We're building a robotic bottle unscrambler for small cosmetics and food packers who still stand empty bottles up by hand. You tip in a heap of loose plastic bottles, and it puts them upright, one at a time, on the customer's own conveyor. That conveyor has its top at 1,000 mm, stands at the right-hand end of our machine and runs off toward the front. We're a start-up with pilot customers waiting, so the first machines have to be in their hands within months, and I expect changes after that. Plan on 60 a year. It's a mid-priced machine: cost matters, but a line that stops costs us more.

The pilot bottle is round, 44 mm across and 100 long. Some customers will put up to 150 g in the bottle first. The same machine should also take a 55 x 120 bottle after resetting, without new parts. I want 20 bottles a minute, and one filling should last half an hour at that rate. One person fills it from sacks, so the filling edge can't be above 1.1 m.

Sites are dry indoor halls. Keep it within 2.5 m along the line, 3 m deep and 1.7 m high, and under 500 kg. Two people must be able to roll it into place on a flat floor and then stand it firm. Supply is 220 V single phase, 1.8 kW at most, and the small compressors these people own give us 2.5 m³/h of free air at 6 bar. One button has to stop everything that moves.

**Design reasoning**

**What the bottle has to go through**

A heap has no order, so the machine has three jobs: thin the heap to a single row, find which way each neck points, and stand the bottle up at 1,000 mm. At 20 a minute each bottle gets 3 s. The heaviest bottle weighs 1.6 N, so the loads in the handling are small. The frame, the heap and the floor space set the big sizes.

Pocket wheels or hooked chutes would orient bottles quickly, but their pockets fit one bottle, and the 55 x 120 would need a second set. I choose a row on a belt and an arm that picks each bottle up by suction. A bought six-axis robot could do the picking, but this bottle only needs a half turn, a quarter tilt and a short reach. Air actuators do that for less.

**Hopper beside the line**

A hopper 2,200 mm long in line with a 940 cabinet would take 3.1 m along the line, over the limit. I turn the hopper to run front to back, 840 wide, with the cabinet beside it and one conveyor across both fronts.

The bin holds roughly 0.36 m³ between the flap and the rear wall. A 44 x 100 bottle takes about 0.28 litres when heaped, so that is some 1,300 bottles. The rear edge is at 1,060 mm, and the steel strip that clamps the flap stands 100 above the flap's bar. With both 100 lower, the bin would hold only some 570 of the 55 x 120 bottle, and half an hour takes 600.

An elevator belt 540 wide climbs at 26° out of the bin. It has 16 rows of fingers, 30 high, about 209 mm apart. At 10.8 m/min that is 52 rows a minute, so even half-empty rows feed the arm. Plain full-width cleats would need a rubber lip at each end, where necks catch. Fingers 12 wide pass through combs with slots 19 wide instead, and a 20 neck does not drop into those. A rubber flap 55 over the belt holds the heap back to one layer.

For the drive I allow 105 kg on the belt, about half a full bin of the heaviest bottles: 1,030 N × (sin 26° + 0.3 cos 26°) = 729 N, or 46 N·m at a 63 radius. The 250 W worm gear motor gives 50, too close on a guessed friction: if it stalls in a test under a full bin, a larger one must go in. The worm holds the load, so there is no brake. The lower shaft sits in slots with jack screws outside the walls, so the belt can be tracked while it runs.

**One row, one neck**

Bottles slide down a 17° coated chute onto a 90 wide belt, its top at 900. The front rail edges the row to the belt's rear side, where a second row tips off into a return chute. Two air jets blow off riders at the gate. Surplus goes back onto the elevator ahead of the flap, clear of the heap. A bottle lying lengthwise slides down the return chute's 10.6° only at a friction under 0.19, so that chute needs a slick lining, not chosen yet.

At the pick point three fibre beams look across the lane. The middle one reports arrival. The outer two run at 938, 16 above the pilot bottle's axis: the body (radius 22) blocks them and the neck (radius 10) does not. A small cylinder clamps the next bottle so the queue does not push the one being picked.

The conveyor is a 100 x 48 aluminium profile with T-slots, because the rails, sensors and guides have to move with the bottle. Its 90 W gear motor gives 5.7 N·m, about 220 N at the belt. A full row of 150 g bottles drags with some 20 N, above and below the belt.

**The arm**

The bottle lies along the belt, so it stands up by tilting about a crosswise axis. I put that axis at 1,052: the conveyor's 1,000, half a bottle, and 2 mm of drop. The other way is to turn the bottle across first and tilt about the belt's direction, but that sets it down inside the arm's own sweep. The air drives' forces below are for 6 bar; the air unit is set to 4.5, which leaves three quarters of them.

- **Grip.** Two 20 mm bellows cups at 0.6 bar of vacuum. With 15 mm effective, each holds 177 mm² × 0.06 = 11 N. On the standing bottle only friction holds: 21 N × 0.3 = 6 N against 1.6 N.
- **Head.** A vane actuator of 1.8 N·m turns the neck to the right. The bottle's inertia asks for a hundredth of that or less.
- **Approach.** A 20 x 75 cylinder gives 188 N up and 141 N down, for under 20 N of weight. The carriage stays on its 180 mm rail at both ends of the stroke.
- **Tilt.** A 32 x 100 cylinder works on a crank whose pin is 46 above the shaft at both ends of the swing. It gives 483 N × 0.046 = 22 N·m pushing and 415 × 0.046 = 19 pulling. I estimate 3.4 kg of swinging mass. Even if all of it hung 130 mm out, it would need 4.3 N·m. A servo would stop anywhere, but only two positions are wanted.
- **End stops.** Each absorber takes at most the drive's 26 N·m (the pin is up to 54 above the shaft there) over 0.2 rad, 5.2 J, plus under 1 J of motion. It is rated for 9 J.

The tilting parts are milled 6061. The 20 mm C45 shaft is keyed to crank and hub and runs in two 6204 bearings. The rear cheek and the base plate are reamed together for their dowels, and the cross bars place the front cheek.

**Making sixty a year**

Nothing here earns a die or a mould, and changes are coming. Frames are sawn 40 x 40 x 3 tube, welded. Skins are laser-cut sheet, folded where they need stiffness, with punched louvres. The bin floor, chutes and rails are 304. Shafts and pulleys are turned, and bearing plates milled. Motors, cylinders, valves, castors and electrics are bought.

**Wires, air and service**

The control electrics sit on one plate that is wired on the bench and lowered into the cabinet before the deck closes it. Console wires run inside its post. Motor leads cross the hopper's front bay. Valves sit in a stand beside the arm, open at the rear, so the tubes stay short. The approach cylinder's tubes hang in a slack loop for the tilt.

Assembly runs in this order: welded frames, castors and feet, electrics and deck, elevator, bin sheets, console post, conveyor, arm, console. The post goes in before the conveyor because its foot reaches under the beam. The conveyor and the arm are built on the bench. A louvred front panel and a left access panel open the hopper.

**Against the brief**

- Length 2.02 m, or 2.08 m with the arm tilted; depth 2.62 m over feet and outfeed plate, or about 2.8 m with a cabinet door open: met.
- Height 1.50 m over the beacon; the hatch over the flap passes 1.54 m as it opens: met.
- Mass 455 kg of 500, without the parts still missing: not shown until they are weighed.
- Filling edge 1,060 mm: met.
- Half an hour per filling: about 1,300 pilot bottles against 600, met by estimate. The 55 x 120 bottle takes 0.28 × 1.875 = 0.53 litres, so the bin's 364 litres hold some 690: met by estimate too. The top 100 mm give 0.74 × 0.87 × 0.1 m, or 64 litres of that; without them 15 would be missing.
- Power: a 250 W motor and a 240 W supply, well under 1.8 kW: met.
- Outfeed at 1,000 mm: met. Four studs set the arm 10 lower to 30 higher.
- 20 a minute: met by estimate for the arm, not shown for the air. At top speed the motions take 1.65 s and gripping some 0.35 s, so the arm could do 30 at best. At 6 bar I estimate 2.4 litres of free air a bottle, about 1 litre of it in the tilt cylinder, and 2.5 m³/h then lasts for 17 a minute. Twenty would need 2.9 m³/h. So the air unit's regulator is set to 4.5 bar: that cuts the air to 5.5/7, or 1.9 litres a bottle, and the need to 2.3 m³/h. It leaves 14 N·m for the arm's 4.3 and 106 N for the approach's 20. The 2.4 litres are still to be measured, and the jets and cups to be tested at 4.5 bar. Two open jets take some 3.5 litres a second, so they must pulse only when a rider is seen.
- 55 x 120 bottle: rails, beams, stop and arm have the adjustment; running it is to be tested.
- 150 g: met on grip and torque; to be tested at full speed.
- Rolling and standing: five castors for 250 kg each, and five screw feet that lift the wheels clear. The front left castor carries most, an estimated 160 kg on a flat floor and 200 on an uneven one. To be tested, like the push by two people.
- Stop button: **missed for the arm**. It drops both motor contactors and dumps the air, but a lifted head can then sink by up to 75 mm, and a tilted arm may swing back. The approach and tilt cylinders need pilot-operated check valves that trap their air, and a hand vent for service. Where these sit, and how their pilot tubes follow the tilt, has to be worked out. Then the stop is to be tested.
- Cost and first delivery: not costed. No part waits for tooling, but suppliers' lead times have to be asked.
- Stoppages: not shown; a long run has to count them.
- Dry halls: frames and sheets painted, plated or stainless: met.

Three weak spots remain. The arm has no guard round it, so safe work beside it is missed: each site needs a fence or a cover first. The machine must bring that cover itself, with a door switch that acts like the stop button, within the 45 kg still free for all missing parts. Its openings for the row and for the customer's conveyor, which must keep hands away from the arm, have to be worked out, and so does a mounting that clears the tilted arm. And the head's half turn is timed, not sensed, so a slow actuator could set a bottle down crooked or neck first: it needs a sensor at each end of the turn. Last, a hand over the open bin's side wall reaches the elevator's fingers at the comb, 0.76 m down. The bin needs a lid, and lid and hatch a switch that stops the elevator.

The model that follows doesn't have the cover, the bin's lid, the return chute's lining, these switches and sensors, the check valves and their hand vent yet. They hold up its release.

design.py (build123d, millimetres) builds the pieces and their assembly, and ends with product, the parts list, where each made piece names the folder of its shop programs. Its other words: bodies: what moves as one, the first standing still; joins: how the copies of a body hold; joints: a tree, each at 0 in the pose drawn; stops: copies that meet at the end of a range; loops: pins that close a linkage; couples: gears, screws, belts and cables; cables: drawn only; order: each copy with the way it comes from, and how far; show: about six seconds of the product at work; yearly: how many are made in a year; spec: the ratings, loads, sizes and flows of such a product; drives: what moves each axis; tools: tool points with their payload; tolerances: datums, sizes and fits that matter, by piece. Part 1 of 5:

FILE: design.py
import math
from functools import cache

from build123d import *


# Bottle unscrambler with a suction arm. x runs along the belt, y to the rear, z up.

PITCH = {3: 0.5, 4: 0.7, 5: 0.8, 6: 1, 8: 1.25, 10: 1.5, 12: 1.75, 14: 2, 16: 2}  # metric coarse threads
CLEAR = {3: 3.4, 4: 4.5, 5: 5.5, 6: 6.6, 8: 9, 10: 11, 12: 13.5, 14: 15.5, 16: 17.5}  # their clearance holes
CLINCH = {4: 5.4, 5: 6.4}  # holes for self-clinching nuts
RIVET_HOLE, RIVET_HEAD = 9, 0.6  # rivet nuts M6 in the tubes; what is screwed on stands on their heads
BIG_RIVET_HOLE = 11  # rivet nuts M8
SINK = {3: (6.5, 3.5), 4: (8, 4.5), 5: (10, 5.5), 6: (11, 6.5), 8: (15, 8.5)}  # counterbores for cap screws
LEAD_IN = 0.5  # chamfer of seats and shaft ends
SEAT_PLAY, SEAT_FLOAT = 0.01, 0.2  # inner rings are pressed on; outer rings slide in H7 seats, which are so much deeper

# Both frames
GROUND = 110  # floor to the underside of the frames
TUBE, TUBE_WALL, TUBE_R = 40, 3, 4  # square tube
SHEET = 2  # folded sheet in general
SKIN = 1.5  # cabinet skins, doors and panels
LOUVRE = (95, 16, 6)  # length, width, height

# Hopper
HOPPER_W, HOPPER_D, HOPPER_TOP = 840, 2200, 1165
WALL, INSIDE = 3, 736  # side walls, and the room between them
MID = WALL + INSIDE / 2
APRON_TOP = 820  # top of the front skin
WALL_FRONT, RIDGE_Y, REAR_TOP = 110, 1180, 1060
RIGHT_WALL_FRONT, RIGHT_WALL_KNEE = 344, 1010
OVERFLOW = 135  # over so much of the chute the right wall stays under it, and surplus bottles leave sideways
CROSS_RAILS_Y = (22, 700, 1400, 2180)
REAR_RAILS_Z = (1000, 540)
PANEL_W, PANEL_H, PANEL_Z, PANEL_GAP = 680, 455, 437, 3  # service panel
PANEL_LOUVRES = (400, 31, 2, 9)  # pitches and counts, across and up
ACCESS_W, ACCESS_H, ACCESS_Y, ACCESS_Z = 600, 320, 940, 325  # access panel in the left wall
RATING_HOLES = (86, 70, 429, 750)  # pitches and middle of four holes in the front skin
COVER_FRONT, COVER_EAR = 340, 26
UPSTAND = 31
LID_T, LID_L, LID_EDGE = 5, 340, 1  # a hatch over the flap; behind it the bin is open for filling
HINGE_R, HINGE_LEAF, HINGE_L, HINGE_PITCH, HINGE_OVER = 6.5, 6, 50, 30, 3  # torque hinge 50 x 50
HINGES_X = (-335, 0, 335)

# Elevator
HEAD_Y, HEAD_Z = 420, 935
ELEVATOR_L, ELEVATOR_ANGLE = 1475, 26
ROLLER_D, ROLLER_WALL, ROLLER_L = 120, 3, 570
ROLLER_CROWN, ROLLER_TAPER = 0.4, 140  # both ends are tapered, which keeps the belt in the middle
SHAFT_D, SHAFT_END_D = 25, 18
BAND_W, BAND_T = 540, 3
CLEATS, CLEAT_H, CLEAT_T, CLEAT_FIRST = 16, 30, 5, 78
FINGERS, FINGER_W, FINGER_PITCH, COMB_SLOT = 17, 12, 30, 19  # a cleat is a row of fingers that rise through a comb in the bin floor and sink through one in the chute
HUB_DISC, HUB_BOSS, HUB_BOSS_D = 14, 18, 50
TAIL_BOSS, FLAT_L, FLAT_DEEP = 65, 12, 1  # the lower hubs reach out toward their bearings, and are set on flats
UNIT_BOLTS, UNIT_FLANGE, UNIT_L, UNIT_W = 99, 14, 130, 68  # UCFL205
TAKE_UP, JACK_L, JACK_OFF = 30, 70, 13  # travel of the lower shaft in its slots; length of the jack screws, and how far they lie from the walls
NUT_BAR_L, NUT_BAR_W, NUT_BAR_T = 138, 56, 12
DRIVE_PLATE_T, ARM_GAP, TORQUE_ARM_T, TORQUE_ARM_L = 15, 6, 4, 75
GEAR_W, GEAR_SIDE, GEAR_CENTRES, GEAR_PCD = 78, 100, 40, 75  # worm reducer, size 40
GEAR_FACE = -DRIVE_PLATE_T - ARM_GAP - TORQUE_ARM_T
END_WASHER_T, END_THREAD, END_RELIEF = 4, (8, 17), (8.5, 4)  # a DIN 6340 washer and a screw in the head shaft's end clamp the reducer's hollow shaft against the shoulder
FLAP_Y, FLAP_TOP, FLAP_H, FLAP_RISE, RUBBER = 1290, 918, 276, 35, 3
STRIP_L, STRIP_W, STRIP_T, STRIP_PITCH = 700, 25, 3, 220
STRIP_TOP = 115  # from the strip's screws; it stands 100 over the flap's bar
CHUTE_L, CHUTE_ANGLE = 245, 17
CHUTE_ROOTS, CHUTE_TIPS, CHUTE_WINGS = -80, -26, 30  # its comb, from where its plane touches the belt
SKIRT_L, SKIRT_TOP, SKIRT_LAP = 1515, 92, 10
BIN_L, BIN_ANGLE = 384, 34
BIN_ROOTS, BIN_TIPS = 5, -29  # its comb
RETURN_W, RETURN_L, RETURN_ANGLE, RETURN_MOUTH = 268, 1009, 10.6, 95  # as steep as the deck lets it be
DEFLECTOR_AT, DEFLECTOR_L, DEFLECTOR_ANGLE = 695, 315, 34
WINDOW_FROM, WINDOW_TO, WINDOW_H = 680, 915, 115  # the return window, along the elevator
GUARD_REAR, GUARD_LOW, GUARD_R = 620, 910, 20
PAN_FROM, PAN_TO = 680, 2170

# Cabinet
CABINET_RIGHT, CABINET_TOP = 1780, 785
CABINET_D = 650
OPEN_LEFT, OPEN_RIGHT = HOPPER_W + SKIN + TUBE, CABINET_RIGHT - SKIN - TUBE
OPEN_W, OPEN_D, OPEN_H = OPEN_RIGHT - OPEN_LEFT, CABINET_D - SKIN - 2 * TUBE, CABINET_TOP - GROUND - 2 * TUBE
CABINET_X, CABINET_Z = (HOPPER_W + CABINET_RIGHT) / 2, (GROUND + CABINET_TOP) / 2
DOOR_GAP, DOOR_DEEP, DOOR_STRIP = 4, 18, 19
DOOR_W, DOOR_H = (OPEN_W - 3 * DOOR_GAP) / 2, OPEN_H - 2 * DOOR_GAP
DOOR_LOUVRES = (138, 32.5, 2, 13)
DOOR_HINGES_Z, BARREL_D = (235, 665), 10
LATCH_X, LATCH_Z = 1352, 452
MULLION, MULLION_FRONT = 20, DOOR_DEEP + SHEET
DECK_T, DECK_FRONT = 8, 25
DECK_TOP = CABINET_TOP + RIVET_HEAD + DECK_T
PAD, PAD_T, LUG_T = 130, 8, 12
LUG_OUT, LUG_LAP = 95, 30  # the end lugs lap under the frame as far as the castor pads
CASTOR_H = 100
CASTOR_PLATE, CASTOR_PLATE_T, CASTOR_HOLES = (100, 85), 5, (80, 60)
FOOT_D, FOOT_TOP = 125, 175
BOARD_W, BOARD_H = 760, 660  # electrical plate
BOARD_Y = TUBE + OPEN_D - RIVET_HEAD - SHEET
DIN_Z, DIN_L = (620, 400), 560

# Conveyor
BEAM_W, BEAM_H, BELT_Z = 100, 48, 873
BELT_Y = BEAM_W / 2
PULLEY_D, BELT_W, BELT_T = 50, 90, 2
PULLEY_CROWN, PULLEY_TAPER = 0.3, 25
BELT_TOP = BELT_Z + PULLEY_D / 2 + BELT_T
DRIVE_X, IDLER_X, BEAM_SHORT, IDLER_SHORT = -85, 1835, 29, 37
SLOT, SLOT_LIP, SLOT_ROOM, SLOT_DEEP, PROFILE_WALL = 8.2, 4.5, 16, 12.2, 2.5  # T-slot 8
END_T, END_OUT, END_IN, END_SCREWS = 12, 30, 85, (38, 56, 74)
TENSION_L, TENSION_GAP = 45, 9  # tension screws, and the room between their blocks and the idler plates
JOURNAL, BEARING_D, BEARING_W = 12, 32, 10  # bearing 6201
BEARING_SEAT = BEARING_D + SEAT_PLAY
MOTOR_DROP, MOTOR_PCD, MOTOR_D, MOTOR_PILOT = 90, 52, 70, 24
MOTOR_UP, MOTOR_DOWN = 8, 2  # the motor slides up to take the timing belt, and down to tighten it
TEETH, TOOTH_PITCH = 24, 5  # HTD 5M
PULLEY_Y = BEAM_W + END_T + 2
GUARD_DEEP, MOTOR_PLATE_TOP = 35, 42
MOUNTS_X, MOUNT_W, MOUNT_T, MOUNT_PITCH = (53, 815), 50, 6, 32
LEG_W, LEG_T, LEG_FOOT = 45, 5, 44
ALIGN_SLOT = CLEAR[6] + 6  # mount plates and legs take up 3 either way
BRACKET_W, LIP_BRACKET_W, BRACKET_T, DEAD_PLATE_T = 18, 25, 5, 3
SLOPE_LEFT, SLOPE_RIGHT, WINDOW_LEFT, WINDOW_TOP = 20, 1005, 840, 975
LIP_ANGLE, LIP_W, SLOPE_ANGLE, SLOPE_W, BROW_W = 17, 36, 45, 140, 28
GATE_W, GATE_H, GATE_X, GATE_SCREWS = 180, 72, 918, 124
LIP_BRACKETS_X, JETS_X, POSTS_X = (137, 737), (895, 970), (1268, 1488)
RAIL_END, RAIL_TOP, RAIL_W, RAIL_WAIST, RAIL_TAB, RAIL_T = 1815, 917, 22, 10, 62, 5
FRONT_TABS_X, REAR_TABS_X = (1090, 1385, 1680), (1195, 1385, 1680)
# Inner edges of the rails, as x and the way back from the lane's side. The front one edges the row to the belt's rear, where a second row tips into the return chute
FRONT_LEAD, REAR_LEAD = ((620, 7), (780, 39), (980, 39), (1130, 0)), ((985, 51), (1010, 42), (1160, 0))
POST_W, POST_T, POST_TOP = 22, 5, 962
GUIDE_L, GUIDE_W, GUIDE_T = 380, 20, 8
BOTTLE_D, BOTTLE_L, NECK_D = 44, 100, 20
BOTTLE_Z = BELT_TOP + BOTTLE_D / 2
PICK_X, WAIT_X = 1735, 1597
RAIL_GAP = BOTTLE_D + 2
FIBRE_REACH, FIBRE_SLOT, FIBRE_BACK = BOTTLE_L / 2 - 8, (30, 69), 6  # the shoulder beams slide in slots with the bottle's length
FIBRES = ((-FIBRE_REACH, 938), (0, 928), (FIBRE_REACH, 938))  # shoulder, arrival, shoulder: x from the pick point, and height
JAM_X, QUEUE_X, QUEUE_Z, RIDER_Z, LEVEL_Y, LEVEL_Z = 932, 1240, 932, 953, 170, 948
SWITCH_L, SWITCH_NOSE, SWITCH_HOLE, SENSOR_BRACKET_W = 45, 12, 12.2, 26
LEVEL_SWITCH_D, LEVEL_SWITCH_HOLE = 18, 18.3
SPACER_X, SPACER_Z, SPACER_STROKE, SPACER_SQUEEZE = PICK_X - BOTTLE_L, 934, 5, 3.5  # it clamps the second bottle against the front rail
STOP_X, STOP_T, STOP_LOW, STOP_H, STOP_FRONT, STOP_REAR = IDLER_X + END_OUT, 10, 882, 43, -235, 112
STOP_ROD_Z = 915

# Arm: the head turns a lying bottle's neck to the right, then the arm swings it to the right and so stands it up
ARM_Y, TILT_Y, TILT_Z, TILT, LIFT, HEAD_TURN = 352, 434, 1052, 90, 75, 180
TILT_SHAFT, TILT_BEARING, TILT_BEARING_W = 20, 47, 14  # bearing 6204
TILT_JOURNAL, TILT_BORE, TILT_SEAT = TILT_SHAFT + 0.01, TILT_SHAFT + 0.03, TILT_BEARING + SEAT_PLAY
CHEEK_T, CHEEK_GAP = 16, 104
BASE_T, BASE_GAP, BASE_STUD = 15, 27, 90  # nuts on four studs set the tilt axis half a bottle over the outfeed: 10 lower to 30 higher
BASE_TOP = DECK_TOP + BASE_GAP + BASE_T
CRANK_THROW, CRANK_T, CRANK_HEEL, CRANK_TOE = 46, 20, 22, 58  # the pin lies so far right of the shaft and above it
ABSORBER_X, ABSORBER_OUT, ABSORBER_L, CROSS_BAR_T = 45, 30, 52, 16
STOP_SLEEVE_D, STOP_SLEEVE_L, STOP_SLEEVE_THREAD, PLUNGER_D = 16, 28, 7, 9  # the absorbers' side-load adapters
ABSORBER_NOSE = ABSORBER_OUT - STOP_SLEEVE_L + STOP_SLEEVE_THREAD
RAM_OFF, RAM_STROKE, RAM_BODY, RAM_SIDE, RAM_OUT = 13, 100, 194, 47, 96  # ISO cylinder 32 x 100, so far behind the crank
ROD_END_H, RAM_NOSE, RAM_EYE = 43, 26, 22
BALL_D, BALL_W, EYE_W = 19.05, 14, 10.5  # spherical eyes for M10, ISO 12240-4
UPRIGHT_W, UPRIGHT_T, UPRIGHT_TOP = 32, 12, 138  # heights from the tilt axis
HUB_W, HUB_H, HUB_FRONT, HUB_REAR = 40, 50, -22, 10
GUIDEWAY_H, GUIDEWAY_L, GUIDEWAY_Z, GUIDEWAY_GRIP, CARRIAGE_Z, CARRIAGE_HOLES = 28, 180, 35, 9.7, 5, 26  # profile rail 15, ISO 12090
SLIDER_W, SLIDER_T, SLIDER_TOP = 44, 12, 48
ARM_W, ARM_H, ARM_LOW = 30, 35, -47
LIFTER_L, LIFTER_NOSE, LIFTER_HOLES, LIFTER_OFF, FOOT_BLOCK_T = LIFT + 37, 6, 22, 14, 14  # compact cylinder 20 x 75
SETTING_ROD, SETTING_GAP = 120, 36  # two nuts on this rod set the cups 25 lower or 14 higher
VANE_D, VANE_H, VANE_PCD, VANE_SHAFT, HEAD_PLATE_T = 70, 48, 50, 10, 6
CUP_D, CUP_H, CUP_PITCH, CUP_BAR = 20, 21, 22, (44, 20, 22)
CUP_PRESS = 3  # the lips wrap so far round the bottle
STAND_W, STAND_D, STAND_H, STAND_X, STAND_Y, STAND_T = 150, 170, 229, 1555, 470, 3

# Console
CONSOLE_X, CONSOLE_Y, CONSOLE_Z = 1300, 190, 1100
CONSOLE_W, CONSOLE_D, CONSOLE_H, CONSOLE_KNEE, CONSOLE_LEAN = 280, 200, 235, 65, 70
COLUMN_D, COLUMN_Y, COLUMN_FOOT_T = 57, 300, 10
CONSOLE_PLATE = (240, 125, 6)
COLLAR_D, COLLAR_H, COLLAR_PCD = 80, 40, 68
SCREEN, SCREEN_CUT, SCREEN_STUDS = (226, 148), (192, 138), (210, 110)
BUTTONS_X, BUTTONS_Z, BUTTON_HOLE = (-102, -38, 26, 90), 33, 22.3
BEACON_D, BEACON_BASE, BEACON_DOME, BEACON_PCD = 115, 64, 101, 80

LOW, HIGH = (Align.CENTER, Align.CENTER, Align.MIN), (Align.CENTER, Align.CENTER, Align.MAX)
LEFT, RIGHT, FRONT, REAR, UP, DOWN = Rot(0, -90, 0), Rot(0, 90, 0), Rot(90, 0, 0), Rot(-90, 0, 0), Rot(0, 0, 0), Rot(180, 0, 0)
HALF_TURN, ORIGIN = Rot(0, 0, 180), Location()


def polar(r, degrees):
    return r * math.cos(math.radians(degrees)), r * math.sin(math.radians(degrees))


def walk(start, *legs):
    """Corners of a path from its legs: (length, degrees)."""
    points = [start]
    for leg in legs:
        points.append((points[-1][0] + polar(*leg)[0], points[-1][1] + polar(*leg)[1]))
    return points


def seats(way, *points, at=ORIGIN):
    """Seats of screws and fittings: the origin lies under the head, z points out of the work."""
    return [at * Pos(*p) * way for p in points]


def within(place, sites):
    return [place.inverse() * site for site in sites]


def deeper(sites, by):
    return [site * Pos(0, 0, -by) for site in sites]


def behind(sites, grip):
    """Seats of the nuts on screws that pass through so much."""
    return [site * Pos(0, 0, -grip) * DOWN for site in sites]


def block(x0, x1, y0, y1, z0, z1, mode=Mode.ADD):
    with Locations(((x0 + x1) / 2, (y0 + y1) / 2, (z0 + z1) / 2)):
        Box(abs(x1 - x0), abs(y1 - y0), abs(z1 - z0), mode=mode)


def boss(sites, d, height):
    with Locations(*sites):
        Cylinder(d / 2, height, align=LOW)


def holes(sites, d, depth):
    with Locations(*sites):
        Cylinder(d / 2, depth, align=HIGH, mode=Mode.SUBTRACT)


def drilled(sites, d, depth):
    """Blind holes that end in the drill's point."""
    holes(sites, d, depth)
    with Locations(*deeper(sites, depth)):
        Cone(0, d / 2, 0.3 * d, align=HIGH, mode=Mode.SUBTRACT)


def tapped(sites, d, depth):
    """Blind threads, with the tap drill three pitches deeper."""
    drilled(sites, round(d - PITCH[d], 2), depth + 3 * PITCH[d])
    holes(sites, d, depth)


def sunk(sites, d, grip):
    """Counterbored holes for cap screws that sit at these seats."""
    holes(sites, CLEAR[d], grip)
    holes(deeper(sites, -SINK[d][1]), *SINK[d])


def seat_bore(sites, d, depth):
    """Reamed or bored seats with a lead-in."""
    holes(sites, d, depth)
    with Locations(*sites):
        Cone(d / 2, d / 2 + LEAD_IN, LEAD_IN, align=HIGH, mode=Mode.SUBTRACT)


def slots(sites, length, width, depth, turn=0):
    for site in sites:
        with BuildSketch(Plane(site)) as slot:
            SlotOverall(length, width, rotation=turn)
        extrude(slot.sketch, amount=-depth, mode=Mode.SUBTRACT)


def folded(path, t, radii=None):
    """Section of a sheet, t thick to the left of the path. Bends have an inside radius of t unless radii says otherwise."""
    points = [Vector(*p) for p in path]
    ways = [(b - a).normalized() for a, b in zip(points, points[1:])]
    normals = [Vector(-w.Y, w.X) for w in ways]
    mitres = [normals[0], *((a + b) / (1 + a.dot(b)) for a, b in zip(normals, normals[1:])), normals[-1]]
    other = [p + m * t for p, m in zip(points, mitres)]
    with BuildSketch() as section:
        Polygon(*points, *reversed(other), align=None)
        for k in range(1, len(points) - 1):
            r = radii[k - 1] if radii else t
            inner, outer = (other[k], points[k]) if ways[k - 1].cross(ways[k]).Z > 0 else (points[k], other[k])
            for corner, radius in ((inner, r), (outer, r + t)):
                fillet(section.vertices().sort_by_distance(corner)[0], radius)
    return section.sketch


def outline(points, radius=0):
    with BuildSketch() as face:
        Polygon(*points, align=None)
        if radius:
            fillet(face.vertices(), radius)
    return face.sketch


def along_x(sketch, x0, x1, mode=Mode.ADD):
    """Extrudes a section drawn in y and z."""
    extrude(Plane.YZ.offset(x0) * sketch, amount=x1 - x0, dir=(1, 0, 0), mode=mode)


def along_y(sketch, y0, y1, mode=Mode.ADD):
    """Extrudes a section drawn in x and z."""
    extrude(Plane.XZ.offset(-y0) * sketch, amount=y1 - y0, dir=(0, 1, 0), mode=mode)


def along_z(sketch, z0, z1, mode=Mode.ADD):
    extrude(Plane.XY.offset(z0) * sketch, amount=z1 - z0, dir=(0, 0, 1), mode=mode)


def turned(profile):
    """Revolves a profile of (radius, z) about z."""
    revolve(Plane.XZ * outline(profile), axis=Axis.Z)


def hexagon(across, z0, z1, mode=Mode.ADD):
    with BuildSketch() as flats:
        RegularPolygon(across / 2, 6, major_radius=False)
    along_z(flats.sketch, z0, z1, mode)


def stadium(length, width, turn=0):
    with BuildSketch() as face:
        SlotOverall(length, width, rotation=turn)
    return face.sketch


def square_tube(w=TUBE, h=TUBE, wall=TUBE_WALL, r=TUBE_R):
    with BuildSketch() as section:
        RectangleRounded(w, h, r)
        RectangleRounded(w - 2 * wall, h - 2 * wall, r - wall, mode=Mode.SUBTRACT)
    return section.sketch


def louvre_sites(pattern):
    return [place.position for place in GridLocations(*pattern).local_locations]


def louvres(pattern, t):
    """Louvres on a sheet that lies from z = 0 to t; they open toward -y."""
    long, wide, high = LOUVRE
    with BuildPart() as hood:
        along_x(outline([(-wide / 2, 0), (wide / 2, 0), (-wide / 2, high)]), -long / 2, long / 2)
        along_y(outline([(-long / 2, 0), (long / 2, 0), (long / 2 - high, high), (high - long / 2, high)]), -wide / 2, wide / 2, Mode.INTERSECT)
    add([Pos(p.X, p.Y, t) * hood.part for p in louvre_sites(pattern)])
    add([Pos(p.X, p.Y, 0) * hood.part for p in louvre_sites(pattern)], mode=Mode.SUBTRACT)


# ---- Where the groups lie

RIGHT_WALL_X = WALL + INSIDE
ELEVATOR = Pos(MID, HEAD_Y, HEAD_Z) * Rot(-ELEVATOR_ANGLE, 0, 0)  # y runs down the slope from the upper shaft
TAIL = ELEVATOR * Pos(0, ELEVATOR_L, 0)
GEAR = Pos(0, HEAD_Y, HEAD_Z)
CHUTE = Pos(MID, BEAM_W, BELT_TOP + 2) * Rot(CHUTE_ANGLE, 0, 0)
CHUTE_TOUCH = (CHUTE.inverse() * ELEVATOR).position.Y
BIN = Pos(MID, 1835, 340) * Rot(BIN_ANGLE, 0, 0)
RETURN = Pos(RIGHT_WALL_X + WALL, BEAM_W, BELT_TOP + 2) * Rot(-RETURN_ANGLE, 0, 0)
DEFLECTOR = ELEVATOR * Pos(MID, DEFLECTOR_AT, SKIRT_TOP + 2)
FLAP = Pos(MID, FLAP_Y, FLAP_TOP - 15)
RAKE = math.degrees(math.atan2(HOPPER_TOP - REAR_TOP, HOPPER_D - RIDGE_Y))
RIM = Pos(MID, RIDGE_Y, HOPPER_TOP) * Rot(-RAKE, 0, 0) * Pos(0, 500, 0)
COVER = Pos(MID, 0, HOPPER_TOP)
LID_PIN = Pos(MID, RIDGE_Y - 1 + HINGE_R, HOPPER_TOP + UPSTAND + HINGE_OVER)
PIN_OVER_RIM = (RIM.inverse() * LID_PIN).position.Z
LID_ANGLE = RAKE + math.degrees(math.asin(PIN_OVER_RIM / math.hypot(LID_L, HINGE_R)) + math.atan2(HINGE_R, LID_L))  # its far edge lies on the walls
LID_OPEN = 119.5  # then its near edge meets the fixed leaves
LID, LID_HANGER = LID_PIN * Rot(-LID_ANGLE, 0, 0), LID_PIN * REAR * Rot(0, 180, 0)
PANEL = Pos(HOPPER_W / 2, SHEET, PANEL_Z) * FRONT
ACCESS = Pos(0, ACCESS_Y, ACCESS_Z)
DOORS = [Pos(CABINET_X + side * (DOOR_W + DOOR_GAP) / 2, SKIN, CABINET_Z) * FRONT for side in (-1, 1)]
DOOR_PINS = [[Pos(x, -BARREL_D / 2, z) for z in DOOR_HINGES_Z] for x in (OPEN_LEFT + DOOR_GAP / 2, OPEN_RIGHT - DOOR_GAP / 2)]
LATCH = Pos(LATCH_X, 0, LATCH_Z) * FRONT
MULLION_AT = Pos(CABINET_X, MULLION_FRONT + MULLION / 2, GROUND + TUBE)
CATCH = Pos(CABINET_X - MULLION / 2, MULLION_FRONT + MULLION / 2, 640)
BOARD = Pos(CABINET_X, BOARD_Y, CABINET_Z)
CASTORS = [Pos(x, y, GROUND - PAD_T) for x, y in ((88, 95), (78, HOPPER_D - 95), (HOPPER_W - 78, HOPPER_D - 95), (CABINET_RIGHT - 78, 95), (CABINET_RIGHT - 78, CABINET_D - 95))]
CASTORS[0] *= HALF_TURN  # this one stands further in, so that it swivels past the raised foot beside it
SIDE_LUG = Pos(-42, 100, GROUND)
END_LUGS = [Pos(CABINET_RIGHT - 28, -LUG_OUT, GROUND - LUG_T), *(Pos(x, y + LUG_OUT, GROUND - LUG_T) * HALF_TURN for x, y in ((28, HOPPER_D), (HOPPER_W - 28, HOPPER_D), (CABINET_RIGHT - 28, CABINET_D)))]
TIE = Pos(HOPPER_W, 0, GROUND - RIVET_HEAD - PAD_T)
DRIVE, IDLER, MOTOR = Pos(DRIVE_X, 0, BELT_Z), Pos(IDLER_X, 0, BELT_Z), Pos(DRIVE_X, 0, BELT_Z - MOTOR_DROP)
IDLER_PLATES = [IDLER * Rot(0, 180, 0), IDLER * Pos(0, BEAM_W, 0) * HALF_TURN]
MOTOR_PLATE = DRIVE * Pos(0, BEAM_W, 0)


def on_beam(x, rear=False):
    """A place on the T-slot: -y points away from the beam."""
    return Pos(x, BEAM_W, BELT_Z) * HALF_TURN if rear else Pos(x, 0, BELT_Z)


LEGS = [on_beam(1627), *(on_beam(x) * Pos(0, BEAM_W + LEG_T, 0) for x in (1160, 1560))]  # all feet point to the rear
TENSIONERS = [Pos(IDLER_X - END_IN - TENSION_GAP - 8, y, BELT_Z) * turn for y, turn in ((0, UP), (BEAM_W, DOWN))]
RAIL_BRACKETS = [on_beam(x) for x in FRONT_TABS_X] + [on_beam(x, True) for x in REAR_TABS_X]
SENSOR_BRACKETS = [on_beam(JAM_X), on_beam(QUEUE_X, True)]
RAILS = [Pos(0, BELT_Y + side * RAIL_GAP / 2, RAIL_TOP) for side in (-1, 1)]
FIBRE_BRACKETS = [Pos(PICK_X, BELT_Y, RAIL_TOP) * turn * Pos(0, -RAIL_GAP / 2, 0) for turn in (UP, HALF_TURN)]
SPACER_BRACKET = Pos(SPACER_X, BELT_Y + RAIL_GAP / 2, RAIL_TOP)
SPACER = Pos(SPACER_X, BELT_Y + RAIL_GAP / 2 + RAIL_W + SHEET, SPACER_Z) * FRONT
SLOPE_PATH = walk((-14, BELT_TOP + 3), (LIP_W, LIP_ANGLE), (SLOPE_W, SLOPE_ANGLE), (BROW_W, LIP_ANGLE))  # its underside
LIP = Pos(0, *SLOPE_PATH[0]) * Rot(LIP_ANGLE, 0, 0)
GATE = Pos(GATE_X, *SLOPE_PATH[1]) * Rot(SLOPE_ANGLE, 0, 0) * Pos(0, 100, SHEET)
HOOD_END = Pos(SLOPE_LEFT, *SLOPE_PATH[1]) * Rot(SLOPE_ANGLE, 0, 0) * Pos(0, 29, SHEET)
TOP_GUIDE = Pos(1340, BELT_Y, POST_TOP - POST_T - GUIDE_T)
STOP = Pos(STOP_X, 0, STOP_LOW)
STOP_PAD = Pos(PICK_X + BOTTLE_L / 2, BELT_Y, STOP_ROD_Z)
ARM = Pos(PICK_X, ARM_Y, TILT_Z)  # on the tilt axis, inside the hub
TILT_AT = Pos(PICK_X, TILT_Y, TILT_Z)  # on the tilt axis, midway between the cheeks
UPRIGHT_FRONT = HUB_FRONT - UPRIGHT_T
SLIDER_REAR = UPRIGHT_FRONT - GUIDEWAY_H
SLIDER_FRONT = SLIDER_REAR - SLIDER_T
LIFTER_Y, LIFTER_LOW = SLIDER_FRONT - LIFTER_OFF, ARM_LOW - SETTING_GAP - LIFTER_NOSE - LIFTER_L
LIFTER = ARM * Pos(0, LIFTER_Y, LIFTER_LOW)
HEAD = Pos(PICK_X, BELT_Y, TILT_Z + ARM_LOW + ARM_H)  # the actuator's top face
CUP_BAR_AT = Pos(PICK_X, BELT_Y, BELT_TOP + BOTTLE_D + CUP_H - CUP_PRESS)
CRANK_PIN = (TILT_AT * Pos(CRANK_THROW, CRANK_T / 2 + RAM_OFF, CRANK_THROW)).position
ROD_END = Pos(CRANK_PIN) * Rot(0, 0, 90) * FRONT
RAM = ROD_END * Pos(0, 0, -(ROD_END_H + 5 + RAM_NOSE + RAM_OUT))  # the cylinder's front face
RAM_PIVOT = (RAM * Pos(0, 0, -RAM_BODY - RAM_EYE)).position
PIVOT_BLOCK, PIVOT_BLOCK_T = Pos(RAM_PIVOT) * Pos(0, RAM_OFF, 0), (CHEEK_GAP - CRANK_T) / 2 - 2 * RAM_OFF
CHEEK_OUT = CHEEK_GAP / 2 + CHEEK_T
CROSS_BARS = [TILT_AT * Pos(side * ABSORBER_X, 0, -CRANK_HEEL - ABSORBER_OUT) * Rot(0, 0, 90) for side in (1, -1)]
TUBE_BLOCK, TUBE_BLOCK_T = TILT_AT * Pos(-42, CHEEK_GAP / 2, 96), 12
EJECTOR = TILT_AT * Pos(-40, CHEEK_OUT, -110) * Rot(0, 0, -90) * REAR
BASE = Pos(PICK_X, TILT_Y, DECK_TOP + BASE_GAP)
STAND = Pos(STAND_X, STAND_Y, BASE_TOP)
VALVES = STAND * Pos(0, 33, 0)
STAND_WAY = STAND * Pos(0, -55, 0)
STAND_GROMMET = STAND * Pos(0, -STAND_D / 2, 80) * FRONT
CONSOLE = Pos(CONSOLE_X, CONSOLE_Y, CONSOLE_Z)
COLUMN, COLLAR = Pos(CONSOLE_X, COLUMN_Y, DECK_TOP), Pos(CONSOLE_X, COLUMN_Y, CONSOLE_Z - COLLAR_H)
SCREEN_AT = CONSOLE * Pos(0, CONSOLE_LEAN / 2, (CONSOLE_KNEE + CONSOLE_H) / 2) * Rot(math.degrees(math.atan2(CONSOLE_H - CONSOLE_KNEE, CONSOLE_LEAN)), 0, 0) * Pos(0, 3, 0)
BUTTONS = seats(FRONT, *[(x, 0, BUTTONS_Z) for x in BUTTONS_X], at=CONSOLE)
BEACON = CONSOLE * Pos(78, 137, CONSOLE_H)
SWITCH, AIR_UNIT, MAINS_GLAND, AIR_GROMMET = seats(RIGHT, *[(CABINET_RIGHT, y, z) for y, z in ((300, 660), (430, 480), (480, 250), (250, 490))])
MOTOR_WAY = (100, 640)  # y and z at which the motor leads cross the hopper
WALL_GROMMETS = [*seats(LEFT, (0, *MOTOR_WAY)), *seats(RIGHT, (RIGHT_WALL_X + WALL, *MOTOR_WAY))]
SKIN_GROMMETS = [*seats(LEFT, (HOPPER_W, *MOTOR_WAY)), AIR_GROMMET]
DECK_GROMMETS = [Pos(1690, 200, DECK_TOP), COLUMN, STAND_WAY * Pos(0, 0, -BASE_T - BASE_GAP), Pos(1090, 215, DECK_TOP)]
EARTH_STUDS = [  # cabinet floor, left door, right door, hopper wall; x points along the wire
    Pos(1520, 500, GROUND + TUBE_R + SKIN) * Rot(0, 0, 90), Pos(OPEN_LEFT + 45, SKIN, 200) * REAR, Pos(OPEN_RIGHT - 45, SKIN, 200) * REAR * HALF_TURN, Pos(RIGHT_WALL_X, 130, 540) * LEFT]


def both_walls(at, *points):
    """Seats on the outside of both hopper walls, from (y, z) in a group's own frame."""
    return seats(LEFT, *[(-MID, *p) for p in points], at=at) + seats(RIGHT, *[(MID, *p) for p in points], at=at)


# ---- Where the screws sit; those on the arm, the rollers and the pulleys are set with medium threadlocker

COVER_SCREWS = both_walls(COVER, *[(430 + 240 * k, -43) for k in range(4)])
COVER_TOP_SCREWS = seats(UP, *[(296 * k, 850, 0) for k in (-1, 0, 1)], at=COVER)
WALL_SCREWS = seats(LEFT, *[(0, y, z) for y, z in ((55, 805), (55, 745), (170, 700), (170, 610))])
RIM_SCREWS = both_walls(RIM, (-170, -50), (170, -50))
CHUTE_SCREWS = both_walls(CHUTE, (70, -18), (205, -18))
BED_SCREWS = both_walls(ELEVATOR, (140, 40), (735, 40), (1330, 40))
SKIRT_AT = ELEVATOR * Pos(0, SKIRT_L / 2, 0)
SKIRT_SITES = both_walls(SKIRT_AT, *[(y, SKIRT_TOP - 18) for y in (-600, -45, 45, 600)])
SKIRT_SCREWS, DEFLECTOR_SCREWS = SKIRT_SITES[:5] + SKIRT_SITES[7:], deeper(SKIRT_SITES[5:7], -SHEET)
BIN_SCREWS = both_walls(BIN, (50, 20), (BIN_L - 50, 20))
FLAP_BAR_SCREWS = both_walls(FLAP, (RUBBER + 7.5, -8), (RUBBER + 7.5, 8))
TAKE_UP_AT = TAIL * Pos(0, -UNIT_L / 2 - TAKE_UP / 2 - 12, 0)
TAKE_UP_SCREWS = behind(both_walls(TAKE_UP_AT, (0, -14), (0, 14)), WALL)
TAKE_UPS = [TAKE_UP_AT * turn * Pos(MID, 0, 0) for turn in (Rot(0, 180, 0), UP)]  # outside the walls, like the lower bearings, so that the belt is tracked as it runs
JACK_SCREWS = [place * Pos(JACK_OFF, TAKE_UP / 2 + 12 - JACK_L, 0) * FRONT for place in TAKE_UPS]
UNITS = [seat * Rot(0, 0, 90) for seat in (*seats(RIGHT, (-INSIDE / 2, 0, 0), at=ELEVATOR), *seats(LEFT, (INSIDE / 2, 0, 0), at=ELEVATOR), *both_walls(TAIL, (0, 0)))]
NUT_BARS = behind(UNITS[2:], WALL)
UNIT_SCREWS = [unit * Pos(side * UNIT_BOLTS / 2, 0, UNIT_FLANGE) for unit in UNITS for side in (-1, 1)]
HUBS = [at * Pos(side * (ROLLER_L / 2 - HUB_DISC), 0, 0) * way for at in (ELEVATOR, TAIL) for side, way in ((-1, LEFT), (1, RIGHT * HALF_TURN))]  # x points at the keyway or the flat
HUB_KEYS = [hub * Pos(SHAFT_D / 2 - 4, 0, 19) * RIGHT for hub in HUBS[:2]]
HUB_SCREW_AT = HUB_DISC + HUB_BOSS / 2
HUB_SCREWS = [hub * Pos(SHAFT_D / 2 + rise + 10, 0, HUB_SCREW_AT) * RIGHT for hub, rise in zip(HUBS, (3, 3, -FLAT_DEEP, -FLAT_DEEP))]  # on the keys and the flats
GEAR_KEY = ELEVATOR * Pos(GEAR_FACE - GEAR_W / 2 - MID, 0, SHAFT_END_D / 2 - 3.5)
GEAR_SCREWS = seats(RIGHT, *[(GEAR_FACE + TORQUE_ARM_T, *polar(GEAR_PCD / 2, 45 + 90 * k)) for k in range(4)], at=GEAR)
ANCHOR_SCREW = seats(LEFT, (GEAR_FACE, -TORQUE_ARM_L, 0), at=GEAR)
END_WASHER = GEAR * Pos(GEAR_FACE - GEAR_W + 1, 0, 0) * LEFT
END_WASHER_SCREW = deeper([END_WASHER], -END_WASHER_T)  # set with threadlocker
STRIP_HOLES = [(STRIP_PITCH * (k - 1.5), 0, STRIP_T) for k in range(4)]
STRIP = FLAP * FRONT
STRIP_SCREWS = seats(UP, *STRIP_HOLES, at=STRIP)
REAR_WALL_Y = HOPPER_D - TUBE - RIVET_HEAD - SHEET
REAR_WALL_SCREWS = seats(FRONT, *[(MID + 168 * k, REAR_WALL_Y, z) for z in REAR_RAILS_Z for k in range(-2, 3)])
PANEL_HOLES = [(x * (PANEL_W / 2 - 10) / 3, y * (PANEL_H / 2 - 10)) for x in (-3, -1, 1, 3) for y in (-1, 0, 1) if y or abs(x) == 3]
PANEL_SCREWS = seats(UP, *[(*p, SKIN) for p in PANEL_HOLES], at=PANEL)
ACCESS_SCREWS = seats(LEFT, *[(-SKIN, y * (ACCESS_W / 2 - 12), z * (ACCESS_H / 2 - 12)) for y in (-1, 0, 1) for z in (-1, 1)], at=ACCESS)
LEAF_GRIP = HINGE_LEAF + 0.3
LEAF_SCREWS, LID_SCREWS = (seats(DOWN, *[(x + s * HINGE_PITCH / 2, HINGE_PITCH / 2, HINGE_R - LEAF_GRIP) for x in HINGES_X for s in (-1, 1)], at=leaves) for leaves in (LID_HANGER, LID))
GUARD_SCREWS = seats(LEFT, *[(RIGHT_WALL_X, GUARD_REAR + 20, z) for z in (955, 1000, 1085)])
RETURN_SCREWS = seats(RIGHT, *[(SHEET, y, -20) for y in (150, 410, 765)], at=RETURN)
GUARD_SIDE_SCREWS = seats(RIGHT, *[(RETURN_W + 2 * SHEET, y, 78) for y in (120, 260)], at=RETURN)
LEVEL_SWITCH = Pos(RIGHT_WALL_X + WALL + RETURN_W + 2 * SHEET, LEVEL_Y, LEVEL_Z) * RIGHT  # looks across the chute
REFLECTOR = Pos(WALL, LEVEL_Y, LEVEL_Z) * RIGHT
MODULE_BOLTS = seats(RIGHT, *[(HOPPER_W + SKIN + TUBE_WALL, y, z) for y, z in ((250, GROUND + TUBE / 2), (520, GROUND + TUBE / 2), (27, 400), (27, 700))])  # inside the tubes
TIE_SCREWS = seats(DOWN, *[(x, y, 0) for x in (-TUBE / 2, SKIN + TUBE / 2) for y in (80, 135)], at=TIE)
CASTOR_SITES = [(x * CASTOR_HOLES[0] / 2, y * CASTOR_HOLES[1] / 2) for x in (-1, 1) for y in (-1, 1)]
CASTOR_SCREWS = [site for castor in CASTORS for site in seats(DOWN, *[(*p, -CASTOR_PLATE_T) for p in CASTOR_SITES], at=castor)]
FEET = [Pos(lug.position.X, lug.position.Y, 0) for lug in (SIDE_LUG, *END_LUGS)]
FOOT_NUTS = [lug * Pos(0, 0, LUG_T) for lug in (SIDE_LUG, *END_LUGS)] + [lug * DOWN for lug in (SIDE_LUG, *END_LUGS)]
DECK_SIDE_Y, DECK_REAR_X = (90, 300), (-250, 75, 400)
DECK_SCREWS = seats(UP, *[(CABINET_X + s * (OPEN_W + TUBE) / 2, y, DECK_TOP) for s in (-1, 1) for y in DECK_SIDE_Y], *[(CABINET_X + x, TUBE + OPEN_D + TUBE / 2, DECK_TOP) for x in DECK_REAR_X])
BOARD_SCREWS_X = (-300, 0, 300)
BOARD_SCREWS = seats(FRONT, *[(x, 0, s * (OPEN_H + TUBE) / 2) for s in (-1, 1) for x in BOARD_SCREWS_X], at=BOARD)
DIN_RAILS = [Pos(CABINET_X + 60, BOARD_Y, z) for z in DIN_Z]
DIN_SCREWS = [site for rail in DIN_RAILS for site in seats(FRONT, *[(k * (DIN_L / 2 - 12), -1, 0) for k in (-1, 0, 1)], at=rail)]
INVERTER = Pos(1000, BOARD_Y, 610)
INVERTER_SCREWS = seats(FRONT, (0, -4, -78), (0, -4, 78), at=INVERTER)
EARTH_BAR = Pos(1500, BOARD_Y, 240)
EARTH_SCREWS = seats(FRONT, (-42, -8, 0), (42, -8, 0), at=EARTH_BAR)
SWITCH_SCREWS = seats(UP, (0, -18, 4), (0, 18, 4), at=SWITCH)
AIR_UNIT_SCREWS = seats(DOWN, (0, -55, -SKIN), (0, 55, -SKIN), at=AIR_UNIT)
CATCH_SCREWS = seats(LEFT, (-14, 0, -14), (-14, 0, 14), at=CATCH)

END_PLATE_SCREWS = seats(FRONT, *[(x, SINK[6][1] - END_T, 0) for x in END_SCREWS], at=DRIVE)
IDLER_PLATE_SCREWS = [site for plate in IDLER_PLATES for site in seats(FRONT, *[(x, SINK[6][1] - END_T, 0) for x in END_SCREWS[1:]], at=plate)]
MOTOR_PLATE_SCREWS = seats(REAR, *[(x, END_T - SINK[6][1], 0) for x in END_SCREWS], at=MOTOR_PLATE)
MOTOR_SCREWS = seats(REAR, *[(polar(MOTOR_PCD / 2, a)[0], BEAM_W + END_T, polar(MOTOR_PCD / 2, a)[1]) for a in (45, 135, 225, 315)], at=MOTOR)
GUARD_POSTS = seats(REAR, *[(0, END_T, s * 11 - MOTOR_DROP / 2) for s in (-1, 1)], at=MOTOR_PLATE)
BELT_GUARD = MOTOR_PLATE * Pos(0, END_T + GUARD_DEEP, -MOTOR_DROP / 2)
GUARD_TOP_SCREWS = seats(UP, *[(x, END_T / 2, MOTOR_PLATE_TOP + SKIN) for x in (-10, 10)], at=MOTOR_PLATE)
PULLEYS = [at * Pos(0, PULLEY_Y, 0) * REAR for at in (DRIVE, MOTOR)]
BELT_BEARINGS = [at * Pos(0, y, 0) * way for at in (DRIVE, IDLER) for y, way in ((0, FRONT), (BEAM_W, REAR))]
MOUNT_UPPER = seats(FRONT, *[(x + s * MOUNT_PITCH / 2, -MOUNT_T, BELT_Z) for x in MOUNTS_X for s in (-1, 1)])
MOUNT_LOWER = seats(FRONT, *[(x + s * MOUNT_PITCH / 2, -MOUNT_T, APRON_TOP - TUBE / 2) for x in MOUNTS_X for s in (-1, 1)])
LEG_SCREWS = seats(FRONT, (-12, -LEG_T, 0), (12, -LEG_T, 0), at=LEGS[0]) + [site for leg in LEGS[1:] for site in seats(REAR, (-12, 0, 0), (12, 0, 0), at=leg)]
LEG_FOOT_SCREWS = [site for leg in LEGS for site in seats(UP, *[(x, LEG_FOOT, DECK_TOP + LEG_T - BELT_Z) for x in (-12, 12)], at=leg)]
TENSIONER_SCREWS = [place * Pos(0, -14, 0) * FRONT for place in TENSIONERS]
TENSION_SCREWS = [place * Pos(8 + TENSION_GAP - TENSION_L, -7, 13) * LEFT for place in TENSIONERS]
BRACKET_SCREWS = [place * Pos(0, -BRACKET_T, 0) * FRONT for place in (*RAIL_BRACKETS, *map(on_beam, JETS_X), on_beam(LIP_BRACKETS_X[0]), *SENSOR_BRACKETS)]
LEVERS = [on_beam(x) * Pos(0, -t, 0) * FRONT * Rot(0, 0, 25) for x, t in ((LIP_BRACKETS_X[1], BRACKET_T), *((x, POST_T) for x in POSTS_X))]
LIP_SCREWS = seats(UP, *[(x, 23, SHEET) for x in LIP_BRACKETS_X], at=LIP)
HOOD_END_SCREWS = seats(UP, (16, -9, SHEET), (16, 9, SHEET), at=HOOD_END)
WING_SCREWS = seats(UP, (-GATE_SCREWS / 2, 5, SHEET), (GATE_SCREWS / 2, 5, SHEET), at=GATE)
BRACKET_HOLE = (0, -17, RAIL_TOP - RAIL_T - BELT_Z)
RAIL_SCREWS = [place * Pos(*BRACKET_HOLE) * Pos(0, 0, RAIL_T) for place in RAIL_BRACKETS]
JETS = [on_beam(x) * Pos(*BRACKET_HOLE) * Pos(0, 0, RAIL_T) for x in JETS_X]
PHOTO_SWITCHES = [bracket * Pos(0, -BRACKET_T, z - BELT_Z) * FRONT for bracket, z in zip(SENSOR_BRACKETS, (RIDER_Z, QUEUE_Z))]
FIBRE_SCREWS = [site for place in FIBRE_BRACKETS for site in seats(UP, (-22, -16, SHEET), (22, -16, SHEET), at=place)]
FIBRE_HEADS = [site for place in FIBRE_BRACKETS for site in seats(FRONT, *[(x, -FIBRE_BACK - SHEET, z - RAIL_TOP) for x, z in FIBRES], at=place)]
SPACER_FOOT_SCREWS = seats(UP, (-15, 11, SHEET), (15, 11, SHEET), at=SPACER_BRACKET)
SPACER_SCREWS = seats(UP, (-8, 8, SHEET), (8, 8, SHEET), at=SPACER)
SPACER_PAD = SPACER * Pos(0, 0, 5)
SPACER_PAD_T = RAIL_GAP / 2 + RAIL_W + SHEET - 5 - SPACER_STROKE - BOTTLE_D / 2 + SPACER_SQUEEZE
SPACER_PAD_SCREW = [SPACER_PAD * Pos(0, 0, SPACER_PAD_T - SINK[3][1])]
KNOBS = seats(UP, *[(x, BELT_Y, POST_TOP) for x in POSTS_X])
STOP_SCREWS = seats(RIGHT, *[(STOP_X + STOP_T, y, BELT_Z + 17) for y in (-END_T / 2, BEAM_W + END_T / 2)])
STOP_ROD = STOP_PAD * Pos(106, 0, 0) * RIGHT
STOP_NUTS = [STOP_PAD * Pos(20, 0, 0) * RIGHT, *seats(LEFT, (STOP_X, BELT_Y, STOP_ROD_Z)), *seats(RIGHT, (STOP_X + STOP_T, BELT_Y, STOP_ROD_Z))]
BUFFER = STOP * Pos(STOP_T / 2, 25, STOP_H)
BUFFER_SCREWS = seats(UP, (0, -55, 18 - SINK[4][1]), (0, 55, 18 - SINK[4][1]), at=BUFFER)
DOCK = STOP * Pos(STOP_T, STOP_FRONT + 30, STOP_H / 2 + 3)
DOCK_SCREWS = seats(LEFT, *[(-STOP_T, y, z) for y in (-15, 15) for z in (-9, 9)], at=DOCK)
DEAD_PLATE = STOP * Pos(0, -145, -DEAD_PLATE_T)
DEAD_PLATE_SCREWS = seats(DOWN, (STOP_T / 2, -25, 0), (STOP_T / 2, 95, 0), at=DEAD_PLATE)
LINE_SOCKET = STOP * Pos(STOP_T, -85, 22) * RIGHT  # for the back-up sensor of the line, which holds the arm while the place of set-down is taken

TILT_BEARINGS = [TILT_AT * Pos(0, side * CHEEK_GAP / 2, 0) * way for side, way in ((-1, FRONT), (1, REAR))]
TILT_SPACERS = [TILT_AT * Pos(0, side * CRANK_T / 2, 0) * way for side, way in ((-1, FRONT), (1, REAR))]
HUB_MID = ARM * Pos(0, (HUB_FRONT + HUB_REAR) / 2, 0)
TILT_KEYS = [at * Pos(0, 0, 3.5 - TILT_SHAFT / 2) * Rot(0, 0, 90) * DOWN for at in (HUB_MID, TILT_AT)]
TILT_SET_SCREWS = [key * Pos(0, 0, 6 + 8) for key in TILT_KEYS]
HUB_BLOCK_SCREWS = seats(FRONT, *[(x, UPRIGHT_FRONT + SINK[5][1], z) for x in (-9, 9) for z in (-18, 18)], at=ARM)
GUIDEWAY = ARM * Pos(0, UPRIGHT_FRONT, GUIDEWAY_Z) * FRONT
GUIDEWAY_SCREWS = seats(UP, *[(0, 60 * k, GUIDEWAY_GRIP) for k in (-1, 0, 1)], at=GUIDEWAY)
CARRIAGE = ARM * Pos(0, UPRIGHT_FRONT, CARRIAGE_Z) * FRONT
CARRIAGE_SCREWS = seats(UP, *[(x * CARRIAGE_HOLES / 2, y * CARRIAGE_HOLES / 2, GUIDEWAY_H + SLIDER_T - SINK[4][1]) for x in (-1, 1) for y in (-1, 1)], at=CARRIAGE)
UPRIGHT_SCREW = seats(FRONT, (0, UPRIGHT_FRONT, UPRIGHT_TOP - 7.5), at=ARM)
BEAM_SCREW = seats(LEFT, (-ARM_W / 2, LIFTER_Y, ARM_LOW + ARM_H / 2), at=ARM)
ARM_SCREWS = seats(REAR, *[(x, SLIDER_REAR - SINK[5][1], ARM_LOW + z) for x in (-8, 8) for z in (9, ARM_H - 9)], at=ARM)
SETTING_NUTS = [*seats(UP, (0, LIFTER_Y, ARM_LOW - SETTING_GAP), (0, LIFTER_Y, ARM_LOW + ARM_H), at=ARM), ARM * Pos(0, LIFTER_Y, ARM_LOW) * DOWN]  # lock, upper, lower
LIFTER_SCREWS = seats(DOWN, *[(x * LIFTER_HOLES / 2, y * LIFTER_HOLES / 2, SINK[5][1] - FOOT_BLOCK_T) for x in (-1, 1) for y in (-1, 1)], at=LIFTER)

FOOT_BLOCK_SCREWS = seats(REAR, *[(x, HUB_FRONT, LIFTER_LOW - FOOT_BLOCK_T / 2) for x in (-9, 9)], at=ARM)
VANE_SCREWS = seats(UP, *[(*polar(VANE_PCD / 2, 45 + 90 * k), HEAD_PLATE_T) for k in range(4)], at=HEAD)
HEAD_PLATE_SCREWS = seats(UP, (0, 55, HEAD_PLATE_T), (0, 85, HEAD_PLATE_T), at=HEAD)
CUPS = seats(DOWN, (-CUP_PITCH / 2, 0, 0), (CUP_PITCH / 2, 0, 0), at=CUP_BAR_AT)
CUP_BAR_SCREW = seats(REAR, (0, VANE_SHAFT / 2 - 1 + 6, 14), at=CUP_BAR_AT)
PIN_SPACERS = [*seats(REAR, (CRANK_THROW, CRANK_T / 2, CRANK_THROW), at=TILT_AT), PIVOT_BLOCK * FRONT]  # each pin clamps its eye's ball on a wide steel spacer
CYLINDER_PINS = deeper(PIN_SPACERS, -RAM_OFF - BALL_W / 2)
PIVOT_BLOCK_SCREWS = seats(REAR, *[(0, PIVOT_BLOCK_T + CHEEK_T, z) for z in (-16, 16)], at=PIVOT_BLOCK)
CROSS_BAR_SCREWS = [site for side, way in ((-1, LEFT), (1, RIGHT)) for bar in CROSS_BARS for site in seats(way, (side * CHEEK_OUT, -11, -8), (side * CHEEK_OUT, 11, -8), at=bar)]
CHEEK_FEET_Y = (-CHEEK_OUT + CHEEK_T / 2, CHEEK_OUT - CHEEK_T / 2)
CHEEK_SCREWS = seats(DOWN, *[(x, y, SINK[8][1]) for y in CHEEK_FEET_Y for x in (-70, -24, 22)], at=BASE)
CHEEK_DOWELS = seats(DOWN, *[(x, CHEEK_FEET_Y[1], BASE_T) for x in (-47, -1)], at=BASE)  # the cross bars place the front cheek
BASE_NUTS = seats(UP, *[(x, y, BASE_T) for x in (-275, -45) for y in (-83, 138)], at=BASE)
BASE_LOWER_NUTS, BASE_LOCK_NUTS, BASE_STUDS = behind(BASE_NUTS, BASE_T), deeper(BASE_NUTS, BASE_T + BASE_GAP), deeper(BASE_NUTS, BASE_T + BASE_GAP + DECK_T - BASE_STUD)
STAND_SCREWS = seats(UP, *[(x * 50, y * (STAND_D / 2 + 10), STAND_T) for x in (-1, 1) for y in (-1, 1)], at=STAND)
VALVE_SCREWS = seats(UP, (-56, 0, 8), (56, 0, 8), at=VALVES)
TUBE_BLOCK_SCREWS = seats(FRONT, (-19, -TUBE_BLOCK_T, 0), (19, -TUBE_BLOCK_T, 0), at=TUBE_BLOCK)
EJECTOR_SCREWS = seats(LEFT, (-22, 0, -25), (-22, 0, 25), at=EJECTOR)
LIFTER_PORTS = seats(LEFT, (-17.75, 0, 6), (-17.75, 0, LIFTER_L - 6), at=LIFTER)
VANE_PORTS = [HEAD * Rot(0, 0, a) * Pos(VANE_D / 2 - 1, 0, -20) * RIGHT for a in (140, 40)]
CUP_PORTS = seats(FRONT, *[(s * CUP_PITCH / 2, -CUP_BAR[1] / 2, 12) for s in (-1, 1)], at=CUP_BAR_AT)
SPACER_PORTS = seats(REAR, (0, 13.75, -10), (0, 13.75, -30), at=SPACER)
RAM_PORTS = seats(REAR, (0, RAM_SIDE / 2, -14), (0, RAM_SIDE / 2, 14 - RAM_BODY), at=RAM)
SMALL_THROTTLES = [port * Rot(0, 0, turn) for port, turn in zip(LIFTER_PORTS + SPACER_PORTS, (-25, 0, 180, 180))]  # x points along the tube
HEAD_THROTTLES = [port * HALF_TURN for port in VANE_PORTS]

COLUMN_SCREWS = seats(UP, *[(x, y, COLUMN_FOOT_T) for x, y in ((0, -255), (-25, 65), (25, 65))], at=COLUMN)
COLLAR_SCREWS = seats(DOWN, *[(*polar(COLLAR_PCD / 2, 45 + 90 * k), 0) for k in range(4)], at=COLLAR)
COLLAR_SET_SCREWS = [COLLAR * Rot(0, 0, a) * Pos(COLUMN_D / 2 + 12, 0, 16) * RIGHT for a in (-90, 0)]
CONSOLE_SCREWS = [*seats(UP, *[(x, CONSOLE_D - 12, CONSOLE_H) for x in (-110, 0)], at=CONSOLE), *seats(DOWN, *[(x, CONSOLE_D - 12, 0) for x in (-110, 110)], at=CONSOLE)]
SCREEN_SITES = seats(UP, *[(x * SCREEN_STUDS[0] / 2, y * SCREEN_STUDS[1] / 2, 0) for x in (-1, 1) for y in (-1, 1)], at=SCREEN_AT)
BEACON_SITES = seats(UP, *[(*polar(BEACON_PCD / 2, 30 + 120 * k), 0) for k in range(3)], at=BEACON)

# Every screw in the beam has a nut in the T-slot, under the lips.
SLOT_NUTS = [Pos(s.position.X, *((SLOT_LIP, BELT_Z) if s.position.Y < BELT_Y else (BEAM_W - SLOT_LIP, BELT_Z))) * (FRONT if s.position.Y < BELT_Y else REAR)
             for s in (*END_PLATE_SCREWS, *IDLER_PLATE_SCREWS, *MOTOR_PLATE_SCREWS, *MOUNT_UPPER, *LEG_SCREWS, *TENSIONER_SCREWS, *BRACKET_SCREWS, *LEVERS)]


# ---- Hopper frame

SILLS = [Pos(x, SHEET, GROUND + TUBE / 2) for x in (WALL + TUBE / 2, HOPPER_W - TUBE / 2)]
FRONT_POSTS = [Pos(x, SHEET + TUBE / 2, GROUND + TUBE) for x in (WALL + TUBE / 2, HOPPER_W - TUBE / 2)]
TOP_RAIL = Pos(WALL, SHEET + TUBE / 2, APRON_TOP - TUBE / 2)
REAR_RAILS = [Pos(WALL, HOPPER_D - TUBE / 2, z) for z in REAR_RAILS_Z]
MODULE_GRIP = TUBE_WALL + SKIN
MODULE_NUTS = deeper(MODULE_BOLTS, MODULE_GRIP)  # rivet nuts


def bolt_ways(sites, opening):
    """Holes in the wall of a tube that a bolt clamps, and wider ones in the wall opposite for head and tool."""
    holes(sites, CLEAR[8], TUBE_WALL)
    holes(deeper(sites, TUBE_WALL - TUBE), opening, TUBE_WALL)


def make_sill():
    with BuildPart() as sill:
        along_y(square_tube(), 0, HOPPER_D - SHEET)
        holes(within(SILLS[1], MODULE_NUTS[:2]), BIG_RIVET_HOLE, TUBE_WALL)
        holes(within(SILLS[1], TIE_SCREWS[:2]), RIVET_HOLE, PAD_T + 2 * TUBE_WALL)
    return sill.part


def make_cross_rail():
    with BuildPart() as rail:
        along_x(square_tube(), 0, HOPPER_W - WALL - 2 * TUBE)
    return rail.part


def make_front_post():
    with BuildPart() as post:
        along_z(square_tube(), 0, APRON_TOP - GROUND - 2 * TUBE)
        holes(within(FRONT_POSTS[1], MODULE_NUTS[2:]), BIG_RIVET_HOLE, TUBE_WALL)
    return post.part


def make_top_rail():
    with BuildPart() as rail:
        along_x(square_tube(), 0, HOPPER_W - WALL)
        holes(within(TOP_RAIL, MOUNT_LOWER), RIVET_HOLE, MOUNT_T + SHEET + TUBE_WALL)
    return rail.part


def make_rear_rail():
    with BuildPart() as rail:
        along_x(square_tube(), 0, INSIDE)
        holes(within(REAR_RAILS[0], REAR_WALL_SCREWS[:5]), RIVET_HOLE, SHEET + 2 * TUBE_WALL)
    return rail.part


# ---- Hopper sheets

WALLS = [ORIGIN, Pos(RIGHT_WALL_X, 0, 0)]


def wall_holes(side):
    """What both side walls have: screw holes, the upper shaft's holes and the lower shaft's slots."""
    def mine(sites):
        return within(WALLS[side], sites[side * len(sites) // 2:][:len(sites) // 2])
    for sites in (COVER_SCREWS, RIM_SCREWS, CHUTE_SCREWS, BED_SCREWS, SKIRT_SITES, BIN_SCREWS):
        holes(mine(sites), CLEAR[5], WALL)
    slots(mine(both_walls(FLAP, (RUBBER + 7.5, FLAP_RISE / 2))), FLAP_RISE + 16 + CLEAR[5], CLEAR[5], WALL)
    holes(mine(TAKE_UP_SCREWS), CLEAR[6], WALL)
    holes(mine(both_walls(ELEVATOR, (0, 0))), SHAFT_D + 15, WALL)
    holes(mine(both_walls(ELEVATOR, (-UNIT_BOLTS / 2, 0), (UNIT_BOLTS / 2, 0))), CLEAR[14], WALL)
    slots(mine(both_walls(TAIL, (0, 0))), SHAFT_D + 5 + TAKE_UP, SHAFT_D + 5, WALL, 90)
    slots(mine(both_walls(TAIL, (-UNIT_BOLTS / 2, 0), (UNIT_BOLTS / 2, 0))), CLEAR[14] + TAKE_UP, CLEAR[14], WALL, 90)
    holes(mine(WALL_GROMMETS), 30, WALL)


def make_left_wall():
    with BuildPart() as wall:
        with BuildSketch(Plane.YZ) as side:
            Polygon((SHEET, GROUND), (HOPPER_D, GROUND), (HOPPER_D, REAR_TOP), (RIDGE_Y, HOPPER_TOP), (WALL_FRONT, HOPPER_TOP), (WALL_FRONT, APRON_TOP), (SHEET, APRON_TOP), align=None)
            fillet(side.vertices().sort_by_distance((WALL_FRONT, HOPPER_TOP, 0))[0], 40)
            with Locations((ACCESS_Y, ACCESS_Z)):
                RectangleRounded(ACCESS_W - 50, ACCESS_H - 50, 10, mode=Mode.SUBTRACT)
        extrude(amount=WALL)
        wall_holes(0)
        holes(ACCESS_SCREWS + WALL_SCREWS, CLINCH[5], SKIN + WALL)
        holes(ANCHOR_SCREW, CLEAR[8], WALL - GEAR_FACE)
    return wall.part
